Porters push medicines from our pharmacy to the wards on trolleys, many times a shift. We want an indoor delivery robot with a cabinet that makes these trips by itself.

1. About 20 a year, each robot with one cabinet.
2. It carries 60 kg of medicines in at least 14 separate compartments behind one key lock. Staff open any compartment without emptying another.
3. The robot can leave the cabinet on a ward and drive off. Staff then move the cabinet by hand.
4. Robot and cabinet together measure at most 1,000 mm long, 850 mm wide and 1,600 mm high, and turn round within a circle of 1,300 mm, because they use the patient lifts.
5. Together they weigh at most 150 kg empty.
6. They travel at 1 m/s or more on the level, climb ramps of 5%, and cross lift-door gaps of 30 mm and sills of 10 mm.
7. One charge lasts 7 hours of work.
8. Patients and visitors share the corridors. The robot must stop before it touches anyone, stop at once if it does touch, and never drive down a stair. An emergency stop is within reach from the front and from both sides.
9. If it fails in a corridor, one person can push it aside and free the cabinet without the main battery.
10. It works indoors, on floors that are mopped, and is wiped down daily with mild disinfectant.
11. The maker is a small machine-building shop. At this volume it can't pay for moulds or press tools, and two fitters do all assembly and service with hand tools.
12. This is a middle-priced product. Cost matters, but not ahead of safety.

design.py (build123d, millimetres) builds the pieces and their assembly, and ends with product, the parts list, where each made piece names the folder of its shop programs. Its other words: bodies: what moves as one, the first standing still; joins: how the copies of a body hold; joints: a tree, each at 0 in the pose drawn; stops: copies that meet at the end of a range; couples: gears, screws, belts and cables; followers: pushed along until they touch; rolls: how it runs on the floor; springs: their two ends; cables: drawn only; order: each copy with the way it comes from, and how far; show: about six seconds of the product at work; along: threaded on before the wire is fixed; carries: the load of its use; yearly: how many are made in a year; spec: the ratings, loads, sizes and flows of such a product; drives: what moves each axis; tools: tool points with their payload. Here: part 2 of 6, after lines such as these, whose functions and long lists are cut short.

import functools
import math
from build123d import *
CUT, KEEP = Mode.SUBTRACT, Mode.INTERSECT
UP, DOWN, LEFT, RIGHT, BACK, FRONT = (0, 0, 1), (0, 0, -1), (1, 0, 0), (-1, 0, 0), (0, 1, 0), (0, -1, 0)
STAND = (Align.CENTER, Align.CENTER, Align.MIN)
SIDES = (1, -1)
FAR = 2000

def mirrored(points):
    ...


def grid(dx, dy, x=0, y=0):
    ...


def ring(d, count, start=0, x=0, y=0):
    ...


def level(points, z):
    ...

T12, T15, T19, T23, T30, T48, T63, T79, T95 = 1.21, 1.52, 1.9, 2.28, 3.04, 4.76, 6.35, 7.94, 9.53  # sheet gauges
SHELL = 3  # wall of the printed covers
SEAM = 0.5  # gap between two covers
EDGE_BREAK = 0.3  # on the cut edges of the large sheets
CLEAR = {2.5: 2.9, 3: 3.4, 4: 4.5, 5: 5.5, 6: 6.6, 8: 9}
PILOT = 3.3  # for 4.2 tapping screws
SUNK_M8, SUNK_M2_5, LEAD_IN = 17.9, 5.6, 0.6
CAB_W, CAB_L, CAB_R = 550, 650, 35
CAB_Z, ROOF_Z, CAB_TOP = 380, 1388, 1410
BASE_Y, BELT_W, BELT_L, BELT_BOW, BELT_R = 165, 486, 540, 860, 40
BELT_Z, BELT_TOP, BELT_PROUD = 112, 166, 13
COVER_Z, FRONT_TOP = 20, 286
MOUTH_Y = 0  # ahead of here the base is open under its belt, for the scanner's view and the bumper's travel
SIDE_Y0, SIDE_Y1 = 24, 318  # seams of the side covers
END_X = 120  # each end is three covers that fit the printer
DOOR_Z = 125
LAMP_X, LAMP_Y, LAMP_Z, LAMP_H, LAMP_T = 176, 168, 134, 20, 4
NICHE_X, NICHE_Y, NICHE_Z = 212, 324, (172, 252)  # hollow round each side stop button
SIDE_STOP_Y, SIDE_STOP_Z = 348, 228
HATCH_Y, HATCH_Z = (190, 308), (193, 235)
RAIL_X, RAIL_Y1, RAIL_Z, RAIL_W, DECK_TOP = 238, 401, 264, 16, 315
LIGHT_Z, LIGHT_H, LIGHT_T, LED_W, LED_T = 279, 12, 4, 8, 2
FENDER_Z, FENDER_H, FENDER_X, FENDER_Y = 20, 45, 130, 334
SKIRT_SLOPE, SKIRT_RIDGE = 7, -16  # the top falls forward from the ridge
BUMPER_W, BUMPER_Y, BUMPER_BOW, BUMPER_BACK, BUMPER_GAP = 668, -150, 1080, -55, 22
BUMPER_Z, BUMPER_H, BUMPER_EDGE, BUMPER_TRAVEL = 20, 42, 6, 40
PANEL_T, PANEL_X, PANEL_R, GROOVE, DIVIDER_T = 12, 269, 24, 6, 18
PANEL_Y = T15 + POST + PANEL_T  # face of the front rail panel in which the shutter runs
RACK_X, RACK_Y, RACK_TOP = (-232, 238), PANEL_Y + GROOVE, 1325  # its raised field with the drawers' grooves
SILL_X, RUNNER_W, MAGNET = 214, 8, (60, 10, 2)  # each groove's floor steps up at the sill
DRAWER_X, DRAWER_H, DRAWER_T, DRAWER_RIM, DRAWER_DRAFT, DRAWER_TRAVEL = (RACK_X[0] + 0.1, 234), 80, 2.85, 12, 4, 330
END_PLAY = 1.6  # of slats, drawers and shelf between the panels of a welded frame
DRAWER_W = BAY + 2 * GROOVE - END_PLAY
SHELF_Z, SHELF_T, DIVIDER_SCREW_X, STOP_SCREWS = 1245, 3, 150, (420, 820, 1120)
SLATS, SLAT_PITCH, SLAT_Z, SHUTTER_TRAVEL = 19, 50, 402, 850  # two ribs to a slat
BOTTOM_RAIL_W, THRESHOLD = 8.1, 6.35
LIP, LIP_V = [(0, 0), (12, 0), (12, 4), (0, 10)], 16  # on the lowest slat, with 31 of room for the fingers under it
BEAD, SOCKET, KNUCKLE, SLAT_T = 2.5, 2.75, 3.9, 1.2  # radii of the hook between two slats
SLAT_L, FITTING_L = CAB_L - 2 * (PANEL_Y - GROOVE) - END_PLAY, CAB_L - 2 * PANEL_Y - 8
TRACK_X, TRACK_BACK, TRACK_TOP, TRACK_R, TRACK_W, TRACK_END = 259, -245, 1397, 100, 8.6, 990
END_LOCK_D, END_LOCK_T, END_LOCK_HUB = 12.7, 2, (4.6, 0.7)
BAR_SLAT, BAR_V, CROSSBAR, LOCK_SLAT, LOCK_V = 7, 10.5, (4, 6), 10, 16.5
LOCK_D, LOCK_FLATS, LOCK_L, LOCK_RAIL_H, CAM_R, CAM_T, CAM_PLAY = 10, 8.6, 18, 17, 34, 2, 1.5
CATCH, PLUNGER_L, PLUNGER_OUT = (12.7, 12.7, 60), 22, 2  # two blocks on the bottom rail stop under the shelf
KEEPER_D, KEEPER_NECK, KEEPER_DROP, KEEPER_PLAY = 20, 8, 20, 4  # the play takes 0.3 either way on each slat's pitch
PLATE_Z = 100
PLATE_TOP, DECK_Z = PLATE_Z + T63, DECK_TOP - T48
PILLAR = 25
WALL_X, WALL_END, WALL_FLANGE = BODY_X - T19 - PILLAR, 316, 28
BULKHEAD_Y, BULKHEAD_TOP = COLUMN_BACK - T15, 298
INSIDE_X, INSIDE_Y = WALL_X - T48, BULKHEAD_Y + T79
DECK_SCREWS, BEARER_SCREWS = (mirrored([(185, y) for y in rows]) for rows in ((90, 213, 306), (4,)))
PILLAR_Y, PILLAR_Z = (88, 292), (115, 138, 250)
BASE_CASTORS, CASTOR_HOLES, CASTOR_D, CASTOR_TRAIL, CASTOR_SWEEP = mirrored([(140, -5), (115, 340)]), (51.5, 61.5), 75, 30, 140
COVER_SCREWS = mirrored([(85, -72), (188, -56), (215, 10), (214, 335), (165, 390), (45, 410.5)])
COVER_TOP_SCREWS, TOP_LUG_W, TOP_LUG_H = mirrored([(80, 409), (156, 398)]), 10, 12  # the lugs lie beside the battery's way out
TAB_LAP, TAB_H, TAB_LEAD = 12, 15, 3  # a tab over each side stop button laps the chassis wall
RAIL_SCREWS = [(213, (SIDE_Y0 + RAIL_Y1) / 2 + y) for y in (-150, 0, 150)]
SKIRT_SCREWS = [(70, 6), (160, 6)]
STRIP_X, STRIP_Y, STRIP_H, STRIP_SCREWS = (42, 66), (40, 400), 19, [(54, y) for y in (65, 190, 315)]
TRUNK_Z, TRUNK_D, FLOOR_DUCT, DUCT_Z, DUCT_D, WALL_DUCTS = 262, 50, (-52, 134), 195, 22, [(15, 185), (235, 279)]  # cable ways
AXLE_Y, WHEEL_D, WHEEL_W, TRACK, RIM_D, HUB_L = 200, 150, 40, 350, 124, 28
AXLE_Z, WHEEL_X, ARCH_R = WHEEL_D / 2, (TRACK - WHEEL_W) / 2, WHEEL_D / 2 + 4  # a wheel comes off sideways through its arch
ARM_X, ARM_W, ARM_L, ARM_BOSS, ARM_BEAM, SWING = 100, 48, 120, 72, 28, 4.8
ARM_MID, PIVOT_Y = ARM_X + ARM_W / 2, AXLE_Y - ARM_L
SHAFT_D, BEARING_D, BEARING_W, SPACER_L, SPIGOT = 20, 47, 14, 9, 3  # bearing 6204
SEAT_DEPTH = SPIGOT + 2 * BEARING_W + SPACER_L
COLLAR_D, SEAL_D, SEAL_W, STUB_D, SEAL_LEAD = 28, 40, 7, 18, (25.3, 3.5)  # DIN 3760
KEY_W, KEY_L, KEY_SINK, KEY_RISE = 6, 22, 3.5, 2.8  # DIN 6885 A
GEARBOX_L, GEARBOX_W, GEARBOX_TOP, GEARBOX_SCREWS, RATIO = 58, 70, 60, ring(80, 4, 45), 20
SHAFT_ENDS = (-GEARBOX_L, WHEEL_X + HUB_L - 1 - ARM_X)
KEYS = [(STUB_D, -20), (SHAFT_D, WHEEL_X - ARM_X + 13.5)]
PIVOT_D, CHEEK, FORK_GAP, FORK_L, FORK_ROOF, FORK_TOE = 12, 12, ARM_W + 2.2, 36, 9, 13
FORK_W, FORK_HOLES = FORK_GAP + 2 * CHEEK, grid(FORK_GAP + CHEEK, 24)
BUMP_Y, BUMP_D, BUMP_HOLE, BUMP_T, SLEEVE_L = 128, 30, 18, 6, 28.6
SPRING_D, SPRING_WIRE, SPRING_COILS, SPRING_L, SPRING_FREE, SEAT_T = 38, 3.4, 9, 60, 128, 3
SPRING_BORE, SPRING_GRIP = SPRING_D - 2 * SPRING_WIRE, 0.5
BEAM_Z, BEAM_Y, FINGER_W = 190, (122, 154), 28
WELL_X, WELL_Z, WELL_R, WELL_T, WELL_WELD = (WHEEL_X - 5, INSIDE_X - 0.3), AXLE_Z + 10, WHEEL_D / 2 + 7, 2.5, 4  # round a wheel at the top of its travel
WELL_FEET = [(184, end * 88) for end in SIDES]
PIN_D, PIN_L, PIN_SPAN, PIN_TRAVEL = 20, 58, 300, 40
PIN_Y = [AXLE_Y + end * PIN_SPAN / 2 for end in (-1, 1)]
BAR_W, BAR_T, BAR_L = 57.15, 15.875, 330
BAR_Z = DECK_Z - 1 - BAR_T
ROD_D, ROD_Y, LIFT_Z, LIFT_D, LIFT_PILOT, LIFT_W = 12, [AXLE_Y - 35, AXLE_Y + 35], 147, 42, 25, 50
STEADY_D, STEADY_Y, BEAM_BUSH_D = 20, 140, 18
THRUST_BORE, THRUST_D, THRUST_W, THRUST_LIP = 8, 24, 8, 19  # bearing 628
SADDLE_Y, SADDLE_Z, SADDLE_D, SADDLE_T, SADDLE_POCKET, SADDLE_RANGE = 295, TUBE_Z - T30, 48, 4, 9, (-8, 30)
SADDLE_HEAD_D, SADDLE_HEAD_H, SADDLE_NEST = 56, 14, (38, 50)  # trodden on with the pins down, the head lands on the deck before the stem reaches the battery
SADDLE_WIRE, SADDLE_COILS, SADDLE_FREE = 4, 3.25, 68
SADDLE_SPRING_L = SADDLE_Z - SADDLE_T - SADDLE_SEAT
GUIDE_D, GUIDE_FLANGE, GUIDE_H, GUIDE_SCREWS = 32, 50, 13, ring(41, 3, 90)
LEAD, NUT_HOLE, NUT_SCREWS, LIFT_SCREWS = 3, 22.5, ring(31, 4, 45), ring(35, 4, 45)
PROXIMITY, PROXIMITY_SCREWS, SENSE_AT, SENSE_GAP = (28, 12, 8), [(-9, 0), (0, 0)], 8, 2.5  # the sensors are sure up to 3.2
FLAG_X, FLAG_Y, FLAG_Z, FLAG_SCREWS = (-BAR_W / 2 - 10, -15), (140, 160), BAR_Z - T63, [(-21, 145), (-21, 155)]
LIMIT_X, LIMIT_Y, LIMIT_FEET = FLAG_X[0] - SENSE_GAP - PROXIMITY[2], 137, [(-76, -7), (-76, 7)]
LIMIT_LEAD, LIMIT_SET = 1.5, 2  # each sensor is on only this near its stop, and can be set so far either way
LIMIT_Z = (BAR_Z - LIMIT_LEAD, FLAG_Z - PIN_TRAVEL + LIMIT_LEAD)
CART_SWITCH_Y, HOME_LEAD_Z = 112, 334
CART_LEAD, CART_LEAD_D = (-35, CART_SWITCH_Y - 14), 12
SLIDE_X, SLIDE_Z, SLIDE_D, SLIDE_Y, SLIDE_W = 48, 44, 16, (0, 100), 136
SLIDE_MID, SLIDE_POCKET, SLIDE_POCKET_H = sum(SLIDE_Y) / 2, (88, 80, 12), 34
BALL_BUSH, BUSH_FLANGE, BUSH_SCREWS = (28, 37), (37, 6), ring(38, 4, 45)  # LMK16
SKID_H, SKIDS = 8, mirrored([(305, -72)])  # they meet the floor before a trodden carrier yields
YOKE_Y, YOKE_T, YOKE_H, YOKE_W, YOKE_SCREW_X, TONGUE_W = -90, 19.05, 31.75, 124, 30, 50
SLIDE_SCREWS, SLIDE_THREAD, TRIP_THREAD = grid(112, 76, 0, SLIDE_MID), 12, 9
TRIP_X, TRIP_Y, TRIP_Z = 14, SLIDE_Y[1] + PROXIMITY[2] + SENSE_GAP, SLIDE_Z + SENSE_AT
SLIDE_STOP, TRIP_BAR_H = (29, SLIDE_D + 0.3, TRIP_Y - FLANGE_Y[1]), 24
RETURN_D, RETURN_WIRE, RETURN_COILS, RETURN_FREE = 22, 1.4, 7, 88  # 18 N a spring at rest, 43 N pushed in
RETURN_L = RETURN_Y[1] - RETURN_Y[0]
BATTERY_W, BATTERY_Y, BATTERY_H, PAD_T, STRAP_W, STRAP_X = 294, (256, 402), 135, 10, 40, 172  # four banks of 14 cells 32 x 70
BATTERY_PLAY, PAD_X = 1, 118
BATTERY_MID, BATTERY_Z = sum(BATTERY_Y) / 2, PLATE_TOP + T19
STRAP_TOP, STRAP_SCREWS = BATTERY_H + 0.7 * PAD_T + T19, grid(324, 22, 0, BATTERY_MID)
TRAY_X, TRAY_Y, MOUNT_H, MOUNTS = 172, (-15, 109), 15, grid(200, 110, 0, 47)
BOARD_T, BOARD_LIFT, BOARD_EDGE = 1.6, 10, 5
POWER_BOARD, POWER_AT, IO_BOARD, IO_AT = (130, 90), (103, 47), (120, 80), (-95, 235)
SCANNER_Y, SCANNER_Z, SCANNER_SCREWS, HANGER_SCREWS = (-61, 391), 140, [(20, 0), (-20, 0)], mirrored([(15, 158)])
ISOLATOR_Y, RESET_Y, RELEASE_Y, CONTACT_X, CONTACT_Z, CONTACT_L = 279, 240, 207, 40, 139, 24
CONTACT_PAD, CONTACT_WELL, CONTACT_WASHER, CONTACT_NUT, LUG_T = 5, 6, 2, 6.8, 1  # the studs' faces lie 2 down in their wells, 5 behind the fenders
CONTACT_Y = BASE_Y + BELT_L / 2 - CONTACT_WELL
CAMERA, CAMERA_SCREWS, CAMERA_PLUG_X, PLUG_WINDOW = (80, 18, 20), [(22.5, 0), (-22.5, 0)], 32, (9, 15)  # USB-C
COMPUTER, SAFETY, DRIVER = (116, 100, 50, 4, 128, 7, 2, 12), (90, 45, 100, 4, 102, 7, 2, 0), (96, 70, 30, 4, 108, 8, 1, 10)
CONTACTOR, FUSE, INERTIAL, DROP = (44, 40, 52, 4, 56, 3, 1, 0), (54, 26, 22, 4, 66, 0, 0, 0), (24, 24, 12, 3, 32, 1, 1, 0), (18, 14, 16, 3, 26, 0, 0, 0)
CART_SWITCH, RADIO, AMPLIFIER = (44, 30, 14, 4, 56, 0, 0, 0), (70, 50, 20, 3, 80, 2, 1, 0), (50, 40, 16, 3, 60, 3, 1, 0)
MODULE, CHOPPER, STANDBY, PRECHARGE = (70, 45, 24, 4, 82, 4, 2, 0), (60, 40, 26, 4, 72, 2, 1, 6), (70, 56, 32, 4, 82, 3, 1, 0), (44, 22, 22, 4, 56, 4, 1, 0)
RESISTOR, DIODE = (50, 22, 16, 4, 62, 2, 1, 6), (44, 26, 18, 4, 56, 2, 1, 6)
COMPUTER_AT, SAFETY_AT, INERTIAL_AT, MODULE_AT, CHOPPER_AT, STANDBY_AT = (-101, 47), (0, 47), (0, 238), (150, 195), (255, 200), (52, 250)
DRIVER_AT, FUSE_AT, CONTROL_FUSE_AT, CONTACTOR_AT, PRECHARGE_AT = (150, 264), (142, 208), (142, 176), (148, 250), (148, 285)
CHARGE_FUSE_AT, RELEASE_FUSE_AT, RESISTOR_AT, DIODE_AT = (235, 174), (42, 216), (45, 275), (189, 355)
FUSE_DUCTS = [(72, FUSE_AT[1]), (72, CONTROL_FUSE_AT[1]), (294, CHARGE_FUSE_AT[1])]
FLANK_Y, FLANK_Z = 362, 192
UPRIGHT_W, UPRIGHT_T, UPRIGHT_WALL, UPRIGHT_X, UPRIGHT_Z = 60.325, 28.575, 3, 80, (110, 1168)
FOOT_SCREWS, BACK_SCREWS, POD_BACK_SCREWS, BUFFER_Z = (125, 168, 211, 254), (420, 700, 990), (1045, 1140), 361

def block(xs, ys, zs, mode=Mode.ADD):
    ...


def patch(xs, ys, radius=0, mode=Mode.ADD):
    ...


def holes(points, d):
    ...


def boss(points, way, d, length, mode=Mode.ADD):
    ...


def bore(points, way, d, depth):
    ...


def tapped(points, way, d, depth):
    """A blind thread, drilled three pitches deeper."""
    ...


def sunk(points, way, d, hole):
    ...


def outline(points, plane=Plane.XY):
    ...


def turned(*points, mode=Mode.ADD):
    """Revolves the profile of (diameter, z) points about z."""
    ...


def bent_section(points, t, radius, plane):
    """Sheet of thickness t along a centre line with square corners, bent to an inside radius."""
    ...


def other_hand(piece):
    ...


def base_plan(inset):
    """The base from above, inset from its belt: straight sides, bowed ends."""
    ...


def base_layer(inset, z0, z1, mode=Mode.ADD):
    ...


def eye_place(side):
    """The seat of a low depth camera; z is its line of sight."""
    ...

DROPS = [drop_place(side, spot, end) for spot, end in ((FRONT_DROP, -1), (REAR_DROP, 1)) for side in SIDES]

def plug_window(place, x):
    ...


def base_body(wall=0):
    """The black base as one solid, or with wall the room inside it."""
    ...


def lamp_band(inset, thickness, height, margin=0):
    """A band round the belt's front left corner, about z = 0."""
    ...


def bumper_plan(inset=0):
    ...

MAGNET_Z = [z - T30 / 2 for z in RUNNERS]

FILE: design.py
def make_drawer_stop():
    """At each row it frames a magnet, which holds both drawers home by their runners with about 14 N."""
    with BuildPart() as strip:
        with BuildSketch():
            patch((-DIVIDER_T / 2 - 3, DIVIDER_T / 2 + 3), (CAB_Z + 20, SHELF_Z - 15), 3)
            with Locations(*[(0, z) for z in MAGNET_Z]):
                RectangleRounded(MAGNET[0] + 14, MAGNET[1] + 16, 3)
                Rectangle(MAGNET[0] + 0.3, MAGNET[1] + 0.3, mode=CUT)
            holes([(0, z) for z in STOP_SCREWS], CLEAR[4])
        extrude(amount=T23)
    return strip.part


def make_shelf():
    with BuildPart() as shelf:
        with BuildSketch():
            patch((RACK_X[0], TRACK_X - 5.5), [end * ((CAB_L - END_PLAY) / 2 - PANEL_Y) for end in SIDES], 3)
            patch((RACK_X[1], FAR), (-CAM_R - 3, CAM_R + 3), 5, CUT)  # the lock passes here
            holes(mirrored([(DIVIDER_SCREW_X, 0)]), CLEAR[4])
        extrude(amount=SHELF_T)
    return shelf.part


def drawer_tub(top, wall, lip):
    """The drawer's bowl under a flat rim at z = top, as one solid."""
    inset = 2 * (DRAWER_RIM + wall - top * math.tan(math.radians(DRAWER_DRAFT)))
    with BuildPart() as tub:
        with BuildSketch(Plane.XY.offset(top)):
            RectangleRounded(DRAWER_X[1] - DRAWER_X[0] - DRAWER_RIM - inset, DRAWER_W - inset, 28 - wall)
        extrude(amount=DRAWER_H - wall + top, dir=DOWN, taper=DRAWER_DRAFT)
        fillet(tub.edges().group_by(Axis.Z)[0], 14 - wall)
        block((-260, 260), (-175, 175), (top, 20))
        fillet([e for e in tub.edges().filter_by_position(Axis.Z, top - 0.01, top + 0.01) if abs(e.center().X) < 250 and abs(e.center().Y) < 165], lip)
    return tub.part


def drawer_inside():
    """The forming tool; the bowl is drawn thinner than the rim."""
    return drawer_tub(0, 2.6, 4.7)


def make_drawer():
    with BuildPart() as drawer:
        add(drawer_tub(-DRAWER_T, 0, 2))
        add(drawer_inside(), mode=CUT)
        Box(DRAWER_X[1] - DRAWER_X[0], DRAWER_W, FAR, mode=KEEP)
    return drawer.part


def make_drawer_runner():
    """Stiffens the back of the rim from below. Its two ends meet the sills when the drawer is out; lifted over them, the drawer comes free."""
    back, tip = DRAWER_X[0] - sum(DRAWER_X) / 2, SILL_X - DRAWER_TRAVEL - sum(DRAWER_X) / 2
    with BuildPart() as runner:
        with BuildSketch():
            patch((back, tip), (-DRAWER_W / 2, DRAWER_W / 2), 1)
            patch((back + RUNNER_W, FAR), (RUNNER_W - DRAWER_W / 2, DRAWER_W / 2 - RUNNER_W), 12, CUT)
        extrude(amount=T30)
    return runner.part


def hook(height):
    """Hollows the socket on a slat's upper edge; its mouth lets the next slat tip inward."""
    with Locations((0, height)):
        Circle(SOCKET, mode=CUT)
        Polygon((0, 0), (2.4, 6.6), (-7, 7), (-7, 1.3), align=None, mode=CUT)


def slat_section():
    """x outward, y up; the bead is on the origin."""
    neck, back, seam = SLAT_T / 2, KNUCKLE - SLAT_T, SLAT_PITCH / 2 + 4
    with BuildSketch() as section:
        Polygon((-neck, 0), (neck, 0), (neck, 4.4), (KNUCKLE, 7), (KNUCKLE, seam - 3), (KNUCKLE - 3, seam), (KNUCKLE, seam + 3), (KNUCKLE, SLAT_PITCH),
                (back, SLAT_PITCH), (back, seam + 3.5), (back - 3.5, seam), (back, seam - 3.5), (back, 7.6), (-neck, 5), align=None)
        Circle(BEAD)
        with Locations((0, SLAT_PITCH)):
            Circle(KNUCKLE)
        hook(SLAT_PITCH)
    return section.sketch


def bottom_rail_section():
    high, half = SLAT_Z - CAB_Z, BOTTOM_RAIL_W / 2
    with BuildSketch() as section:
        patch((-half, half), (0, high), 1)
        patch((-half + 1.5, half - 1.5), (1.5, high - 5), 0.5, CUT)
        with Locations((0, high)):
            Circle(KNUCKLE)
        hook(high)
    return section.sketch


SLAT_ENDS, SLAT_THREAD = [((0, 0, end * SLAT_L / 2), (0, 0, -end)) for end in SIDES], 11


@functools.cache
def make_slat():
    with BuildPart() as slat:
        extrude(slat_section(), SLAT_L / 2, both=True)
        for spot, way in SLAT_ENDS:
            tapped([spot], way, 2.5, SLAT_THREAD)
    return slat.part


def make_end_lock():
    """On both ends of every second slat. It runs behind the track's lips, so that a bowed curtain can't leave them; its hub keeps the hinge free."""
    hub, shoulder = END_LOCK_HUB
    with BuildPart() as disc:
        turned((CLEAR[2.5], 0), (hub, 0), (hub, shoulder), (END_LOCK_D, shoulder), (END_LOCK_D, END_LOCK_T), (CLEAR[2.5], END_LOCK_T))
        sunk([(0, 0, END_LOCK_T)], DOWN, SUNK_M2_5, CLEAR[2.5])
    return disc.part


def make_lock_slat():
    with BuildPart() as slat:
        add(make_slat())
        bore([(KNUCKLE, LOCK_V, 0)], RIGHT, LOCK_D + 0.2, 2 * SLAT_T)
    return slat.part


def make_bottom_rail():
    with BuildPart() as rail:
        extrude(bottom_rail_section(), SLAT_L / 2, both=True)
    return rail.part


def make_shutter_stop():
    """Its outer end holds a sprung glide that brakes the shutter on the rail panel."""
    with BuildPart() as catch:
        Box(*CATCH)
        tapped([(0, 0, CATCH[2] / 2)], DOWN, 8, PLUNGER_L + 3)
    return catch.part


def make_finger_lip():
    with BuildPart() as lip:
        extrude(outline(LIP), FITTING_L / 2, both=True)
    return lip.part


def make_lock_rail():
    """Stiffens the lock's slat from behind; its hole has two flats that keep the barrel from turning."""
    with BuildPart() as rail:
        with BuildSketch() as hole:
            Circle(LOCK_D / 2 + 0.15)
            Rectangle(FAR, LOCK_FLATS + 0.3, mode=KEEP)
        with BuildSketch() as plan:
            RectangleRounded(FITTING_L, LOCK_RAIL_H, 3)
            add(hole.sketch, mode=CUT)
        extrude(plan.sketch, T48)
    return rail.part


def make_shutter_bar():
    with BuildPart() as bar:
        Box(*CROSSBAR, FITTING_L)
    return bar.part


CAM_OUT = TRACK_X + KNUCKLE - LOCK_L - RACK_X[1]
KEEPER_GROOVE, KEEPER_L = (CAM_OUT - CAM_T - CAM_PLAY, CAM_OUT + CAM_PLAY), CAM_OUT + CAM_PLAY + 2


def make_keeper():
    """The cam hooks under it, straight below the lock: lifting puts no torque on the plug, and the head keeps the shutter from being sprung outward."""
    with BuildPart() as keeper:
        add(sleeve(KEEPER_D, CLEAR[4], KEEPER_L))
        groove(KEEPER_NECK, KEEPER_GROOVE)
    return keeper.part


# ---------------------------------------------------------------- chassis


def ears(unit, centre=(0, 0), along=0):
    """The two screw holes of a boxed unit, which lies along the first or the second coordinate."""
    return [(centre[0] + (1 - along) * end * unit[4] / 2, centre[1] + along * end * unit[4] / 2) for end in SIDES]


CASTOR_SCREWS = [hole for x, y in BASE_CASTORS for hole in grid(*CASTOR_HOLES, x, y)]
FORK_SCREWS = mirrored([(ARM_MID + x, PIVOT_Y + y) for x, y in FORK_HOLES])
WELL_SCREWS = mirrored([(x, AXLE_Y + y) for x, y in WELL_FEET])
REAR_SCANNER_SCREWS = [(x, y + SCANNER_Y[1]) for x, y in SCANNER_SCREWS]


def make_chassis_plate():
    with BuildPart() as plate:
        with BuildSketch():
            add(base_plan(BELT_PROUD + SHELL + 1))
            for side in SIDES:
                patch((side * 35, side * 160), (AXLE_Y - 43, AXLE_Y + 43), 4, CUT)  # gearbox and arm
                patch((side * (WHEEL_X - 4), side * FAR), (AXLE_Y - ARCH_R, AXLE_Y + ARCH_R), 4, CUT)
            patch((-27, 27), (-120, SCANNER_Y[0] + 27), 3, CUT)
            holes([FLOOR_DUCT], DUCT_D)
            holes([(0, AXLE_Y)], LIFT_D + 4)
            holes([(0, STEADY_Y)], STEADY_D + 4)
            holes(mirrored([(ARM_MID, BUMP_Y)]), BUMP_HOLE)
            holes(CASTOR_SCREWS + STRAP_SCREWS, 6)
            holes(SLIDE_SCREWS, CLEAR[6])
            holes(FORK_SCREWS, 5)
            holes(MOUNTS + ears(DIODE, DIODE_AT, 1), 4)
            holes(ears(INERTIAL, INERTIAL_AT), 3)
            holes(COVER_SCREWS + WELL_SCREWS, CLEAR[4])
            holes(REAR_SCANNER_SCREWS, CLEAR[3])
        extrude(amount=T63)
    return plate.part


def board_holes(size, centre=(0, 0)):
    return grid(size[0] - 2 * BOARD_EDGE, size[1] - 2 * BOARD_EDGE, *centre)


def make_bulkhead():
    with BuildPart() as wall:
        with BuildSketch():
            patch((-WALL_X, WALL_X), (PLATE_TOP, BULKHEAD_TOP), 2)
            holes([(0, TRUNK_Z)], TRUNK_D)
            holes([(0, DUCT_Z)], DUCT_D)
            holes(mirrored([(UPRIGHT_X, z) for z in FOOT_SCREWS]), 8)
            holes(HANGER_SCREWS + ears(CONTACTOR, CONTACTOR_AT) + ears(PRECHARGE, PRECHARGE_AT), 4)
            holes(board_holes(IO_BOARD, IO_AT), 3)
        extrude(amount=T79)
    return wall.part


def chassis_wall(side):
    outside, middle, top = side * WALL_X, side * (WALL_X - T48 / 2), DECK_Z - T48 / 2
    path = [(middle, PLATE_TOP), (middle, top), (side * (WALL_X - WALL_FLANGE), top)]
    threads = [(y, z) for y in PILLAR_Y for z in (PILLAR_Z if side > 0 else PILLAR_Z[::2])] + ears(DRIVER, DRIVER_AT)
    openings = [(threads, 4), (WALL_DUCTS, DUCT_D), ([(AXLE_Y, AXLE_Z)], 2 * ARCH_R)]
    if side > 0:
        openings += [(ears(FUSE, FUSE_AT) + ears(FUSE, CONTROL_FUSE_AT) + ears(FUSE, CHARGE_FUSE_AT) + ears(FUSE, RELEASE_FUSE_AT, 1) + ears(RESISTOR, RESISTOR_AT), 4),
                     (FUSE_DUCTS, DUCT_D), ([(y, sum(HATCH_Z) / 2) for y in (ISOLATOR_Y, RESET_Y, RELEASE_Y)], 22.3)]
    else:
        openings += [(ears(MODULE, MODULE_AT) + ears(CHOPPER, CHOPPER_AT) + ears(STANDBY, STANDBY_AT, 1), 4)]
    with BuildPart() as wall:
        extrude(bent_section(path, T48, 5, Plane.XZ.offset(-INSIDE_Y)), WALL_END - INSIDE_Y, dir=BACK)
        for points, d in ((DECK_SCREWS, 6), (BEARER_SCREWS, 5)):
            bore([(x, y, DECK_Z) for x, y in points if x * side > 0], DOWN, d, T48)
        for points, d in openings:
            bore([(outside, y, z) for y, z in points], (-side, 0, 0), d, T48)
    return wall.part


def make_left_chassis_wall():
    return chassis_wall(1)


def make_right_chassis_wall():
    return chassis_wall(-1)


GUIDE_HOLES = [(x, y + pin) for pin in (*PIN_Y, AXLE_Y) for x, y in GUIDE_SCREWS]


def make_deck():
    """Lifts off with the coupling and the light rails, and opens the base from above."""
    with BuildPart() as deck:
        with BuildSketch():
            add(base_plan(BELT_PROUD))
            patch((RAIL_W - RAIL_X + 0.3, RAIL_X - RAIL_W - 0.3), (SIDE_Y0, FAR), 2, KEEP)
            holes(DECK_SCREWS, CLEAR[6])
            holes(mirrored(RAIL_SCREWS) + COVER_TOP_SCREWS, CLEAR[4])
            holes([(0, y) for y in ROD_Y], CLEAR[6])
            holes([(0, y) for y in PIN_Y], GUIDE_D + 0.5)
            holes([(0, AXLE_Y)], THRUST_LIP)
            holes([(0, SADDLE_Y)], SADDLE_D + 4)
            holes([CART_LEAD], CART_LEAD_D)
            holes(GUIDE_HOLES + mirrored(STRIP_SCREWS) + ears(CART_SWITCH, (0, CART_SWITCH_Y), 1) + [(x, LIMIT_Y + y) for x, y in LIMIT_FEET], 4)
        extrude(amount=T48)
    return deck.part


def make_skirt_bearer():
    with BuildPart() as bearer:
        with BuildSketch():
            patch((-196, 196), (SKIRT_RIDGE, SIDE_Y0 - SEAM), 3)
            holes(BEARER_SCREWS, CLEAR[5])
            holes(mirrored(SKIRT_SCREWS), 4)
        extrude(amount=T48)
    return bearer.part


def make_docking_strip():
    (inner, outer), (front, back) = STRIP_X, STRIP_Y
    with BuildPart() as strip:
        with BuildSketch() as plan:
            Polygon((inner, front), (outer, front), (outer, back), (inner + 15, back), (inner, back - 70), align=None)
            fillet(plan.vertices(), 3)
            holes(STRIP_SCREWS, CLEAR[4])
        extrude(amount=STRIP_H / 2, both=True)
    return strip.part


def make_battery_tray():
    front, back = BATTERY_Y[0] - T19 / 2 - BATTERY_PLAY, BATTERY_Y[1] + T19 / 2 + BATTERY_PLAY
    with BuildPart() as tray:
        extrude(bent_section([(front, 20), (front, T19 / 2), (back, T19 / 2), (back, 20)], T19, 2, Plane.YZ), 135, both=True)
        with BuildSketch():
            patch((-STRAP_X, STRAP_X), (BATTERY_MID - 44, BATTERY_MID + 50), 12)
        extrude(amount=T19)
        bore(level(STRAP_SCREWS, 0), UP, CLEAR[6], T19)
        bore(level([hole for hole in CASTOR_SCREWS + REAR_SCANNER_SCREWS if hole[1] > front], 0), UP, 7.5, T19)
    return tray.part


def make_battery_strap():
    half, top = BATTERY_W / 2 + T19 / 2 + BATTERY_PLAY, STRAP_TOP - T19 / 2
    leg = [(STRAP_X, T19 / 2), (half, T19 / 2), (half, top)]
    with BuildPart() as strap:
        extrude(bent_section([*leg, *[(-x, z) for x, z in leg[::-1]]], T19, 2, Plane.XZ), STRAP_W / 2, both=True)
        bore([(x, y - BATTERY_MID, 0) for x, y in STRAP_SCREWS], UP, 7, T19)
    return strap.part


def make_battery_pad():
    """The strap squeezes it by 30%."""
    with BuildPart() as pad:
        Box(40, STRAP_W - 10, PAD_T, align=STAND)
    return pad.part


def make_electronics_plate():
    with BuildPart() as plate:
        with BuildSketch():
            patch((-TRAY_X, TRAY_X), TRAY_Y, 6)
            holes(MOUNTS, CLEAR[4])
            holes(ears(COMPUTER, COMPUTER_AT) + ears(SAFETY, SAFETY_AT, 1), 4)
            holes(board_holes(POWER_BOARD, POWER_AT), 3)
        extrude(amount=T48)
    return plate.part


def circuit_board(size):
    with BuildPart() as board:
        with BuildSketch():
            Rectangle(*size)
            holes(board_holes(size), 3.2)
        extrude(amount=BOARD_T)
    return board.part


def make_power_board():
    return circuit_board(POWER_BOARD)


def make_io_board():
    return circuit_board(IO_BOARD)


def make_scanner_hanger():
    """Its origin is on the bulkhead's face, level with the scanner's foot."""
    reach = SCANNER_Y[0] - BULKHEAD_Y
    with BuildPart() as hanger:
        extrude(bent_section([(reach - 22, T19 / 2), (-T19 / 2, T19 / 2), (-T19 / 2, 27)], T19, 2, Plane.YZ), 27, both=True)
        bore([(x, y + reach, 0) for x, y in SCANNER_SCREWS], UP, CLEAR[3], T19)
        bore([(x, 0, z - SCANNER_Z) for x, z in HANGER_SCREWS], FRONT, CLEAR[4], T19)
    return hanger.part


# ---------------------------------------------------------------- drives


def make_swing_arm():
    """z is the axle, from the gearbox's face outward; the pivot lies at -x. Turned over, it serves the other side."""
    with BuildPart() as arm:
        with BuildSketch() as plan:
            RectangleRounded(ARM_BOSS, ARM_BOSS, 7)
            patch((-ARM_L, 0), (-ARM_BEAM / 2, ARM_BEAM / 2))
            fillet([v for v in plan.vertices() if abs(v.X + ARM_BOSS / 2) < 0.01 and abs(v.Y) < ARM_BEAM], 10)
            with Locations((-ARM_L, 0)):
                Circle(ARM_BEAM / 2)
            holes([(-ARM_L, 0)], PIVOT_D + 2)  # H7 for the bushes
            holes([(0, 0)], SEAL_D)
        extrude(amount=ARM_W)
        bore([(0, 0, 0)], UP, BEARING_D, SEAT_DEPTH)  # H7
        sunk([(0, 0, 0)], UP, BEARING_D + 2 * LEAD_IN, BEARING_D)
        sunk([(0, 0, ARM_W)], DOWN, SEAL_D + 2 * LEAD_IN, SEAL_D)
        for z, way in ((0, UP), (ARM_W, DOWN)):
            sunk([(-ARM_L, 0, z)], way, PIVOT_D + 2 + 2 * LEAD_IN, PIVOT_D + 2)
        tapped(level(GEARBOX_SCREWS, 0), UP, 6, 15)
        bore([(BUMP_Y - AXLE_Y, -ARM_BEAM / 2, ARM_W / 2)], BACK, 6, ARM_BEAM)
        for side in SIDES:
            tapped([(0, side * ARM_BOSS / 2, ARM_W / 2)], (0, -side, 0), 4, 8)
    return arm.part


def make_pivot_block():
    """x is the pivot's axis. It is screwed on from below, so that a drive comes out whole."""
    top = PLATE_Z - AXLE_Z
    with BuildPart() as fork:
        block((-FORK_W / 2, FORK_W / 2), (-FORK_L / 2, FORK_L / 2), (-FORK_TOE, top))
        block((-FORK_GAP / 2, FORK_GAP / 2), (-FAR, FAR), (-FAR, top - FORK_ROOF), CUT)
        bore([(-FORK_W / 2, 0, 0)], LEFT, PIVOT_D, FORK_W)  # H7
        sunk([(FORK_W / 2, 0, 0)], RIGHT, PIVOT_D + 1, PIVOT_D)
        bore(level(FORK_HOLES, top), DOWN, CLEAR[5], top + FORK_TOE)
    return fork.part


CLIP_D, CLIP_GROOVE = 9, (-FORK_W - 0.1, -FORK_W - 1.25)  # DIN 6799 9
PIVOT_PIN = [(PIVOT_D - 2, -FORK_W - 4), (PIVOT_D - 0.04, -FORK_W - 3), (PIVOT_D - 0.04, 0), (16, 0), (16, 2.5), (15, 3)]


def groove(d, span):
    turned((d, span[0]), (3 * d, span[0]), (3 * d, span[1]), (d, span[1]), mode=CUT)


def make_pivot_pin():
    with BuildPart() as pin:
        turned((0, PIVOT_PIN[0][1]), *PIVOT_PIN, (0, PIVOT_PIN[-1][1]))
        groove(CLIP_D, CLIP_GROOVE)
    return pin.part


def shaft_profile():
    """From the gearbox's end to the wheel's: stub, bearing seat k6, seal collar, wheel seat."""
    (inner, outer), stub, seat, wheel, hub = SHAFT_ENDS, STUB_D - 0.03, SHAFT_D + 0.01, SHAFT_D - 0.03, WHEEL_X - ARM_X
    return [(stub - 1.6, inner), (stub, inner + 0.8), (stub, SPIGOT + 0.3), (seat, SPIGOT + 1.8), (seat, SEAT_DEPTH), (COLLAR_D - 1, SEAT_DEPTH), (COLLAR_D, SEAT_DEPTH + 0.5),
            (COLLAR_D, hub - SEAL_LEAD[1]), (SEAL_LEAD[0], hub), (wheel, hub), (wheel, outer - 0.8), (wheel - 1.6, outer)]


def make_wheel_shaft():
    inner, outer = SHAFT_ENDS
    with BuildPart() as shaft:
        turned((0, inner), *shaft_profile(), (0, outer))
        tapped([(0, 0, inner)], UP, 8, 17)
        tapped([(0, 0, outer)], DOWN, 8, 17)
        for d, z in KEYS:
            with BuildSketch(Plane((d / 2 - KEY_SINK, 0, z), UP, LEFT)):
                SlotOverall(KEY_L, KEY_W)
            extrude(amount=KEY_W, mode=CUT)
    return shaft.part


HUB_WINDOWS, HUB_WINDOW_D, HUB_DISH = ring(72, 6, 30), 24, 108


def make_wheel_hub():
    with BuildPart() as hub:
        turned((SHAFT_D + 1.6, 0), (RIM_D - 2, 0), (RIM_D, 1), (RIM_D, WHEEL_W - 1), (RIM_D - 2, WHEEL_W), (HUB_DISH, WHEEL_W), (HUB_DISH, HUB_L), (SHAFT_D, HUB_L), (SHAFT_D, 0.8))
        block((0, SHAFT_D / 2 + KEY_RISE), (-KEY_W / 2, KEY_W / 2), (0, HUB_L), CUT)
        bore(level(HUB_WINDOWS, 0), UP, HUB_WINDOW_D, HUB_L)
    return hub.part


def sleeve(outside, inside, length):
    with BuildPart() as bush:
        with BuildSketch():
            Circle(outside / 2)
            Circle(inside / 2, mode=CUT)
        extrude(amount=length)
    return bush.part


INNER_SPACER, OUTER_SPACER = (25, SHAFT_D + 0.3), (BEARING_D - 0.2, 41)


def make_inner_spacer():
    return sleeve(*INNER_SPACER, SPACER_L)


def make_outer_spacer():
    return sleeve(*OUTER_SPACER, SPACER_L)


def make_end_washer():
    return sleeve(27, CLEAR[8], T30)


STOP_SLEEVE = [(10, 0), (10.6, 0.3), (10.6, SLEEVE_L), (28, SLEEVE_L), (28, SLEEVE_L + 3)]
SPRING_SEAT = [(SPRING_D + 2, 0), (SPRING_D + 2, SEAT_T), (SPRING_BORE + SPRING_GRIP, SEAT_T), (SPRING_BORE + SPRING_GRIP, 7), (28, 10)]
ADJUSTER = [(16, -14), (SPRING_BORE - 1, -4), (SPRING_BORE - 1, 0), (SPRING_D + 2, 0), (SPRING_D + 2, 4), (10, 4), (10, 40), (8, 41)]
RELIEF_D, RELIEF = 7.7, (4, 7)


def make_stop_sleeve():
    with BuildPart() as stop:
        turned((CLEAR[6], 0), *STOP_SLEEVE, (CLEAR[6], STOP_SLEEVE[-1][1]))
    return stop.part


def make_spring_seat():
    """The end coil springs over its spigot, so that the spring stays upright on the arm while the deck is off."""
    with BuildPart() as seat:
        turned((CLEAR[4], 0), *SPRING_SEAT, (CLEAR[4], SPRING_SEAT[-1][1]))
    return seat.part


def make_spring_adjuster():
    """The spring's upper seat on an M10 stud; its cone finds the spring as the deck comes down, and two nuts set the preload."""
    with BuildPart() as adjuster:
        turned((0, ADJUSTER[0][1]), *ADJUSTER, (0, ADJUSTER[-1][1]))
        groove(RELIEF_D, RELIEF)
    return adjuster.part


def make_wheel_spring():  # the envelope of its coils
    return sleeve(SPRING_D, SPRING_BORE, SPRING_L)


def make_bump_ring():
    return sleeve(BUMP_D, BUMP_HOLE, BUMP_T)


def make_wheel_guard():
    """A hood over the wheel, from the chassis wall inward: what the tread throws off runs back to the floor."""
    inner, outer = WELL_X
    with BuildPart() as guard:
        boss([(inner, 0, WELL_Z)], LEFT, 2 * (WELL_R + WELL_T), outer - inner)
        for x, y in WELL_FEET:
            block((x - 6, x + 6), (0, y), (PLATE_TOP, PLATE_TOP + 12))
        boss(level(WELL_FEET, PLATE_TOP), UP, 12, 12)
        bore(level(WELL_FEET, PLATE_TOP), UP, PILOT, 12)
        bore([(inner + WELL_T, 0, WELL_Z)], LEFT, 2 * WELL_R, outer - inner)
        split(bisect_by=Plane.XY.offset(PLATE_TOP))
        split(bisect_by=Plane((outer - WELL_WELD, 0, PLATE_TOP), z_dir=(-1, 0, 1)))  # clears the wall's weld
    return guard.part


# ---------------------------------------------------------------- coupling


def make_crossbar():
    with BuildPart() as bar:
        with BuildSketch():
            Rectangle(BAR_W, BAR_L)
            holes([(0, 0)], NUT_HOLE)
            holes([(0, y - AXLE_Y) for y in (*ROD_Y, SADDLE_Y)], ROD_D + 2)  # H7 for the bushes
            holes([(0, y - AXLE_Y) for y in (*PIN_Y, STEADY_Y)], CLEAR[8])
            holes(NUT_SCREWS + [(x, y - AXLE_Y) for x, y in FLAG_SCREWS], 4)
        extrude(amount=BAR_T)
        sunk([(0, y - AXLE_Y, 0) for y in PIN_Y], UP, SUNK_M8, CLEAR[8])
        sunk([(0, STEADY_Y - AXLE_Y, BAR_T)], DOWN, SUNK_M8, CLEAR[8])
        bore([(0, SADDLE_Y - AXLE_Y, BAR_T)], DOWN, SADDLE_D + 1, SADDLE_POCKET)
    return bar.part


def make_spring_beam():
    """Reaches round the wheel motors. It sinks on the screw's left-hand half as the crossbar rises, and so tightens both wheel springs."""
    tip = ARM_MID + FINGER_W / 2
    with BuildPart() as beam:
        with BuildSketch() as plan:
            patch((-tip, tip), BEAM_Y)
            patch((-LIFT_W / 2, LIFT_W / 2), (BEAM_Y[0], ROD_Y[1] + 16))
            for side in SIDES:
                patch((side * (tip - FINGER_W), side * tip), (BEAM_Y[0], AXLE_Y + 16))
            fillet(plan.vertices(), 8)
            holes([(0, AXLE_Y), (0, STEADY_Y)], NUT_HOLE)
            holes([(0, y) for y in ROD_Y], BEAM_BUSH_D)  # H7
            holes(mirrored([(ARM_MID, AXLE_Y)]), 10.5)
            holes([(x, AXLE_Y + y) for x, y in NUT_SCREWS], 4)
        extrude(amount=T95)
    return beam.part


BEAM_COLLAR = BAR_Z - 2 * PIN_TRAVEL - BEAM_Z - T95
BEAM_BUSH, BEAM_BORE = [(BEAM_BUSH_D - 1, -9), (BEAM_BUSH_D + 0.08, -8.5), (BEAM_BUSH_D + 0.08, 0), (22, 0), (22, BEAM_COLLAR)], ROD_D + 0.2
STEADY_L = BAR_Z - LIFT_Z + 8

STEADY = [(STEADY_D - 2, -STEADY_L), (STEADY_D - 0.05, 1 - STEADY_L), (STEADY_D - 0.05, -8), (25, -8), (25, 0)]
SADDLE_CLIP, SADDLE_NECK = BAR_Z - 1 - SADDLE_RANGE[1] - SADDLE_Z, BAR_Z + 14 - SADDLE_RANGE[0] - SADDLE_Z
SADDLE_GROOVE = (SADDLE_CLIP, SADDLE_CLIP - 1.15)
SADDLE = [(ROD_D - 2, SADDLE_CLIP - 4), (ROD_D - 0.05, SADDLE_CLIP - 3), (ROD_D - 0.05, SADDLE_NECK), (20, SADDLE_NECK), (20, -SADDLE_HEAD_H),
          (SADDLE_HEAD_D - 2 * EDGE_BREAK, -SADDLE_HEAD_H), (SADDLE_HEAD_D, EDGE_BREAK - SADDLE_HEAD_H), (SADDLE_HEAD_D, -1), (SADDLE_HEAD_D - 2, 0)]
HOUSING = [(GUIDE_FLANGE, 0), (GUIDE_FLANGE, 5), (GUIDE_D, 5), (GUIDE_D, THRUST_W + 3), (GUIDE_D - 2, THRUST_W + 4)]


def make_beam_bush():
    """Its collar is the crossbar's lower stop."""
    with BuildPart() as bush:
        turned((BEAM_BORE, BEAM_BUSH[0][1]), *BEAM_BUSH, (BEAM_BORE, BEAM_COLLAR))
    return bush.part


def make_steady_rod():
    """Hangs from the crossbar into the motor plate, and takes the moment of the saddle's load."""
    with BuildPart() as rod:
        turned((0, -STEADY_L), *STEADY, (0, 0))
        tapped([(0, 0, 0)], DOWN, 8, 17)
    return rod.part


def make_saddle():
    """Presses up under the middle of the cart, behind the axle, so that the base's rear castors stay down in braking."""
    with BuildPart() as saddle:
        turned((0, SADDLE[0][1]), *SADDLE, (0, 0))
        groove(CLIP_D, SADDLE_GROOVE)
        with BuildSketch(Plane.XY.offset(-SADDLE_HEAD_H)):  # the spring's nest
            Circle(SADDLE_NEST[1] / 2)
            Circle(SADDLE_NEST[0] / 2, mode=CUT)
        extrude(amount=SADDLE_HEAD_H - SADDLE_T, mode=CUT)
    return saddle.part


def make_saddle_spring():  # the envelope of its coils
    return sleeve(SADDLE_D, SADDLE_D - 2 * SADDLE_WIRE, SADDLE_SPRING_L)


def make_bearing_housing():
    """Clamps the lead screw's bearing on the deck; the thrust of both nuts ends here."""
    with BuildPart() as housing:
        turned((THRUST_D + 1, 0), *HOUSING, (THRUST_LIP, HOUSING[-1][1]), (THRUST_LIP, THRUST_W), (THRUST_D, THRUST_W), (THRUST_D, 0.5))  # H7
        bore(level(GUIDE_SCREWS, 0), UP, CLEAR[4], 5)
    return housing.part


COUPLING_PIN = [(PIN_D, 0), (PIN_D, PIN_L - 14), (PIN_D - 28 * math.tan(math.radians(30)), PIN_L)]
ROD_L = DECK_Z - LIFT_Z - T48
GUIDE_ROD = [(ROD_D - 0.05, 0), (ROD_D - 0.05, ROD_L - 0.6), (ROD_D - 1.25, ROD_L)]
PIN_GUIDE = [(GUIDE_D - 1, -4), (GUIDE_D, -3.5), (GUIDE_D, 0), (GUIDE_FLANGE, 0), (GUIDE_FLANGE, 5), (GUIDE_D, 5), (GUIDE_D, GUIDE_H - 1), (GUIDE_D - 2, GUIDE_H)]
WIPER_D, WIPER_Z, WIPER_H, WIPER_LIP, GUIDE_BORE = 26, 7.5, 4, 24, PIN_D + 0.3  # the wiper snaps in behind a lip
MUFF_D, MUFF_BORE, MUFF_L, MUFF_Z, MUFF_SCREWS, LEAD_Z = 20, 8, 28, LIFT_Z + 7, (7, 21), LIFT_Z + 21.5


def make_coupling_pin():
    with BuildPart() as pin:
        turned((0, 0), *COUPLING_PIN, (0, PIN_L))
        tapped([(0, 0, 0)], UP, 8, 17)
    return pin.part


def make_guide_rod():
    """Guides crossbar and spring beam, and hangs the motor plate from the deck."""
    with BuildPart() as rod:
        turned((0, 0), *GUIDE_ROD, (0, ROD_L))
        tapped([(0, 0, 0)], UP, 6, 14)
        tapped([(0, 0, ROD_L)], DOWN, 6, 14)
    return rod.part


def make_pin_guide():
    with BuildPart() as guide:
        turned((GUIDE_BORE, -4), *PIN_GUIDE, (WIPER_LIP, GUIDE_H), (WIPER_LIP, WIPER_Z), (GUIDE_BORE, WIPER_Z))
        bore([(0, 0, WIPER_Z)], UP, WIPER_D, WIPER_H)
        bore(level(GUIDE_SCREWS, 0), UP, CLEAR[4], 5)
    return guide.part


def make_motor_plate():
    with BuildPart() as plate:
        with BuildSketch():
            patch((-LIFT_W / 2, LIFT_W / 2), (BEAM_Y[0] - AXLE_Y, 48), 5)
            holes([(0, 0)], LIFT_PILOT + 0.2)
            holes(LIFT_SCREWS, CLEAR[4])
            holes([(0, y - AXLE_Y) for y in ROD_Y], CLEAR[6])
            holes([(0, STEADY_Y - AXLE_Y)], STEADY_D + 2)  # H7 for the bush
        extrude(amount=T48)
    return plate.part


def make_limit_bracket():
    """Hangs under the deck."""
    web = LIMIT_X - T30 / 2
    with BuildPart() as bracket:
        extrude(bent_section([(LIMIT_FEET[0][0] - 8, -T30 / 2), (web, -T30 / 2), (web, LIMIT_Z[1] - 7 - DECK_Z)], T30, 3.2, Plane.XZ), 14, both=True)
        bore(level(LIMIT_FEET, 0), DOWN, CLEAR[4], T30)
        with BuildSketch(Plane.YZ.offset(LIMIT_X)):
            with Locations(*[(y, z - DECK_Z) for y, _ in PROXIMITY_SCREWS for z in LIMIT_Z]):
                SlotCenterToCenter(2 * LIMIT_SET, CLEAR[3], rotation=90)
        extrude(amount=-T30, mode=CUT)
    return bracket.part


def make_sensor_flag():
    """Stands out from the crossbar, which is itself beyond the sensors' range: one sees it with the pins right up, the other with them right down."""
    with BuildPart() as flag:
        with BuildSketch():
            patch(FLAG_X, FLAG_Y, 1)
            holes(FLAG_SCREWS, CLEAR[4])
        extrude(amount=T63)
    return flag.part


# ---------------------------------------------------------------- bumpers


def make_bumper():
    with BuildPart() as bumper:
        extrude(bumper_plan(), BUMPER_H, dir=UP)
        fillet(bumper.edges().group_by(Axis.Z)[-1], BUMPER_EDGE)
    return bumper.part


CARRIER_BOLTS = mirrored([(YOKE_SCREW_X, YOKE_Y + YOKE_T / 2)])


def make_bumper_carrier():
    """Its tongue meets the guide at the end of the travel."""
    with BuildPart() as carrier:
        with BuildSketch():
            add(bumper_plan(0.5))
            patch((-YOKE_W / 2, YOKE_W / 2), (BUMPER_Y + 25, YOKE_Y + YOKE_T), 5)
            patch((-TONGUE_W / 2, TONGUE_W / 2), (YOKE_Y, SLIDE_Y[0] - BUMPER_TRAVEL), 5)
            holes(CARRIER_BOLTS, CLEAR[6])
            holes(SKIDS, 6)
        extrude(amount=T48, dir=UP)
    return carrier.part


def make_bumper_yoke():
    with BuildPart() as yoke:
        Box(YOKE_W, YOKE_T, YOKE_H, align=STAND)
        bore(mirrored([(SLIDE_X, -YOKE_T / 2, SLIDE_Z - BUMPER_Z - T48)]), BACK, CLEAR[8], YOKE_T)
        tapped(mirrored([(YOKE_SCREW_X, 0, 0)]), UP, 6, 14)
    return yoke.part


GUIDE_BORES = mirrored([(SLIDE_X, SLIDE_Z - PLATE_Z)])
FLANGE_HOLES = [(x + dx, z + dz) for x, z in GUIDE_BORES for dx, dz in BUSH_SCREWS]
TRIP_HOLES = mirrored([(TRIP_X, TRIP_Z - PLATE_Z - along) for along, _ in PROXIMITY_SCREWS])


def make_bumper_guide():
    """One block: the two bushes of each rod sit in the ends of the same bore."""
    front, back = SLIDE_Y
    with BuildPart() as guide:
        block((-SLIDE_W / 2, SLIDE_W / 2), SLIDE_Y, (BUMPER_Z - PLATE_Z, 0))
        with BuildSketch():
            with Locations((0, SLIDE_MID)):
                RectangleRounded(*SLIDE_POCKET)
        extrude(amount=-SLIDE_POCKET_H, mode=CUT)
        bore([(x, front, z) for x, z in GUIDE_BORES], BACK, BALL_BUSH[0], back - front)  # H7
        for y, way in ((front, BACK), (back, FRONT)):
            sunk([(x, y, z) for x, z in GUIDE_BORES], way, BALL_BUSH[0] + 2 * LEAD_IN, BALL_BUSH[0])
            tapped([(x, y, z) for x, z in FLANGE_HOLES], way, 4, SLIDE_THREAD)
        tapped([(x, back, z) for x, z in TRIP_HOLES], FRONT, 3, TRIP_THREAD)
        tapped(level(SLIDE_SCREWS, 0), DOWN, 6, SLIDE_THREAD)
    return guide.part


def make_bumper_spring():  # the envelope of its coils
    return sleeve(RETURN_D, RETURN_D - 2 * RETURN_WIRE, RETURN_L)


def make_slide_stop():
    """Bears on a bush's flange, outside its seal: behind the guide as the stop, ahead of it as the spring's seat."""
    return sleeve(*SLIDE_STOP)


def make_trip_bar():
    """Joins the rods' ends. Both sensors see it at rest and lose it within 3 mm of the bumper's travel."""
    with BuildPart() as bar:
        with BuildSketch():
            SlotCenterToCenter(2 * SLIDE_X, TRIP_BAR_H)
            holes(mirrored([(SLIDE_X, 0)]), CLEAR[8])
        extrude(amount=T30)
    return bar.part


def make_fender():
    with BuildPart() as fender:
        with BuildSketch() as plan:
            patch((FENDER_X, BELT_W / 2 + 1), (FENDER_Y, FAR))
            with Locations((0, BASE_Y + BELT_L / 2 + 14 - BELT_BOW)):
                Circle(BELT_BOW, mode=KEEP)
            fillet(plan.vertices().group_by(Axis.X)[-1].sort_by(Axis.Y)[-1], 22)
            fillet([plan.vertices().group_by(Axis.X)[-1].sort_by(Axis.Y)[0], plan.vertices().sort_by(Axis.Y)[-1]], 5)
            add(base_plan(BELT_PROUD), mode=CUT)
        extrude(amount=FENDER_H / 2, both=True)
    return fender.part


# ---------------------------------------------------------------- covers and lights

CORNERS = [Rot(), Rot(0, 180, 0), Rot(180, 0, 0), Rot(0, 0, 180)]
LAMP_PLACES = [Pos(0, BASE_Y, LAMP_Z + LAMP_H / 2) * turn * Pos(0, -BASE_Y) for turn in CORNERS]
LAMP_LEAD_Y = -12


@functools.cache
def base_shell():
    """The wall from which the two end covers and the four corner covers are cut."""
    with BuildPart() as shell:
        add(base_body())
        add(base_body(SHELL), mode=CUT)
        block((-FAR, FAR), (-FAR, BASE_Y), (FRONT_TOP, FAR), CUT)
        for side in SIDES:
            block((side * (RAIL_X - RAIL_W - SEAM), side * FAR), (BASE_Y, FAR), (RAIL_Z - SEAM, FAR), CUT)
        with Locations(*LAMP_PLACES):
            add(lamp_band(1, LAMP_T + LED_T + 2, LAMP_H + 2 * SHELL, SHELL))
            add(lamp_band(-1, LAMP_T + 1, LAMP_H + 0.6, 0.3), mode=CUT)
            add(lamp_band(-1, LAMP_T + LED_T + 1, LED_W + 0.6, 0.3), mode=CUT)
        for side in SIDES:
            bore([(side * BELT_W / 2, y, LAMP_Z + LAMP_H / 2) for y in (LAMP_LEAD_Y, 2 * BASE_Y - LAMP_LEAD_Y)], (-side, 0, 0), 7, 12)
        add(cover_feet())
        bore(level(COVER_SCREWS, PLATE_TOP), UP, PILOT, 14)
        add(cover_tops())
        bore(level(COVER_TOP_SCREWS, DECK_Z), DOWN, PILOT, TOP_LUG_H)
        # the open front with its notch for the scanner, and the rear scanner's window
        with BuildSketch(Plane.YZ):
            patch((-FAR, MOUTH_Y), (0, PLATE_Z), 6)
        extrude(amount=BELT_W, both=True, mode=CUT)
        with BuildSketch(Plane.XZ):
            patch((-28, 28), (0, BELT_Z - 2), 6)
        extrude(amount=200, mode=CUT)
        with BuildSketch(Plane.XZ.offset(-SCANNER_Y[1])):
            patch((8 - END_X, END_X - 8), (40, 62), 4)
        extrude(amount=-100, mode=CUT)
        for side in SIDES:
            with Locations(eye_place(side)):
                bore(level(CAMERA_SCREWS, 1), DOWN, CLEAR[3], 6)
            plug_window(eye_place(side), -side * CAMERA_PLUG_X)
            bore([(side * NICHE_X, SIDE_STOP_Y, SIDE_STOP_Z), (side * NICHE_X, FLANK_Y, FLANK_Z)], (-side, 0, 0), 22.3, SHELL)  # 22 mm panel holes
        add(drop_seats())
        with Locations(*DROPS):
            bore([(0, 0, 0)], DOWN, 10, 24)
            bore(level(ears(DROP), 0), DOWN, 2.3, 7.5)
        # wells for the charging contacts
        wells = mirrored([(CONTACT_X, CONTACT_Y + CONTACT_WELL, CONTACT_Z)])
        boss(wells, FRONT, 34, CONTACT_WELL + CONTACT_PAD)
        bore(wells, FRONT, 28, CONTACT_WELL)
        bore(wells, FRONT, 8.4, CONTACT_WELL + CONTACT_PAD)
    return shell.part


def cover_feet():
    """Lugs that stand on the chassis plate and take its screws."""
    with BuildPart() as feet:
        for x, y in COVER_SCREWS:
            out_x, out_y = (math.copysign(24, x), 0) if abs(x) > WALL_X else (0, math.copysign(24, y))
            block((x - 5 + min(out_x, 0), x + 5 + max(out_x, 0)), (y - 5 + min(out_y, 0), y + 5 + max(out_y, 0)), (PLATE_TOP, PLATE_TOP + 12))
        base_layer(BELT_PROUD + 1, 0, FAR, KEEP)
    return feet.part


def cover_tops():
    """Lugs by which the deck holds the upper edges of the three rear covers."""
    with BuildPart() as tops:
        for x, y in COVER_TOP_SCREWS:
            block((x - TOP_LUG_W / 2, x + TOP_LUG_W / 2), (y - TOP_LUG_W / 2, FAR), (DECK_Z - TOP_LUG_H, DECK_Z))
        base_layer(BELT_PROUD + 1, 0, FAR, KEEP)
    return tops.part


def drop_seats():
    """Wedges on the inside of the covers."""
    with BuildPart() as seats:
        with Locations(*DROPS):
            block((-17, 17), (-8, 8), (-24, 0))
        add(base_body(SHELL / 2), mode=KEEP)
    return seats.part


def cover(xs, ys):
    with BuildPart() as piece:
        add(base_shell())
        block(xs, ys, (0, FAR), KEEP)
    return piece.part


def make_front_cover():
    return cover((-END_X, END_X), (-FAR, SIDE_Y0))


def make_rear_cover():
    return cover((-END_X, END_X), (SIDE_Y1, FAR))


def make_front_left_cover():
    return cover((END_X + SEAM, FAR), (-FAR, SIDE_Y0 - SEAM))


def make_front_right_cover():
    return other_hand(make_front_left_cover())


def make_rear_left_cover():
    top = NICHE_Z[1] + SHELL
    with BuildPart() as corner:
        # a tab that passes a blow on the stop button to the chassis wall
        block((WALL_X + SEAM, NICHE_X), (WALL_END - TAB_LAP, NICHE_Y), (top - TAB_H, top))
        chamfer(corner.edges().filter_by(Axis.Z).group_by(Axis.Y)[0].sort_by(Axis.X)[0], TAB_LEAD)
        add(cover((END_X + SEAM, FAR), (SIDE_Y1 + SEAM, FAR)))
    return corner.part


def make_rear_right_cover():
    return other_hand(make_rear_left_cover())


def side_cover(z0, z1, rows, hatch=False):
    """Lies flat: its x is the base's y, its y the height."""
    with BuildPart() as panel:
        with BuildSketch():
            patch((SIDE_Y0, SIDE_Y1), (z0, z1), 1.5)
            holes([(y, z) for y in PILLAR_Y for z in rows], CLEAR[4])
            if hatch:
                patch(HATCH_Y, HATCH_Z, 4, CUT)
        extrude(amount=T19)
    return panel.part


def make_right_cover():
    return side_cover(COVER_Z, RAIL_Z - SEAM, PILLAR_Z[::2])


def make_left_cover():
    return side_cover(COVER_Z, DOOR_Z, PILLAR_Z[:1])


def make_service_door():
    return side_cover(DOOR_Z + 3 * SEAM, RAIL_Z - SEAM, PILLAR_Z[1:], True)


def make_switch_pocket():
    """Lines the door's opening down to the isolator, the reset button and the release switch."""
    with BuildPart() as pocket:
        for margin, depth in ((7, 2), (2, PILLAR - 1)):
            with BuildSketch():
                patch((HATCH_Y[0] - margin, HATCH_Y[1] + margin), (HATCH_Z[0] - margin, HATCH_Z[1] + margin), 4 + margin)
                patch(HATCH_Y, HATCH_Z, 4, CUT)
            extrude(amount=-depth)
    return pocket.part


RAIL_L, RAIL_MID = RAIL_Y1 - SIDE_Y0, (RAIL_Y1 + SIDE_Y0) / 2
SIDE_LIGHT_L, LIGHT_MID, RAIL_LEAD_Y = RAIL_L - 8, LIGHT_Z + LIGHT_H / 2, 22
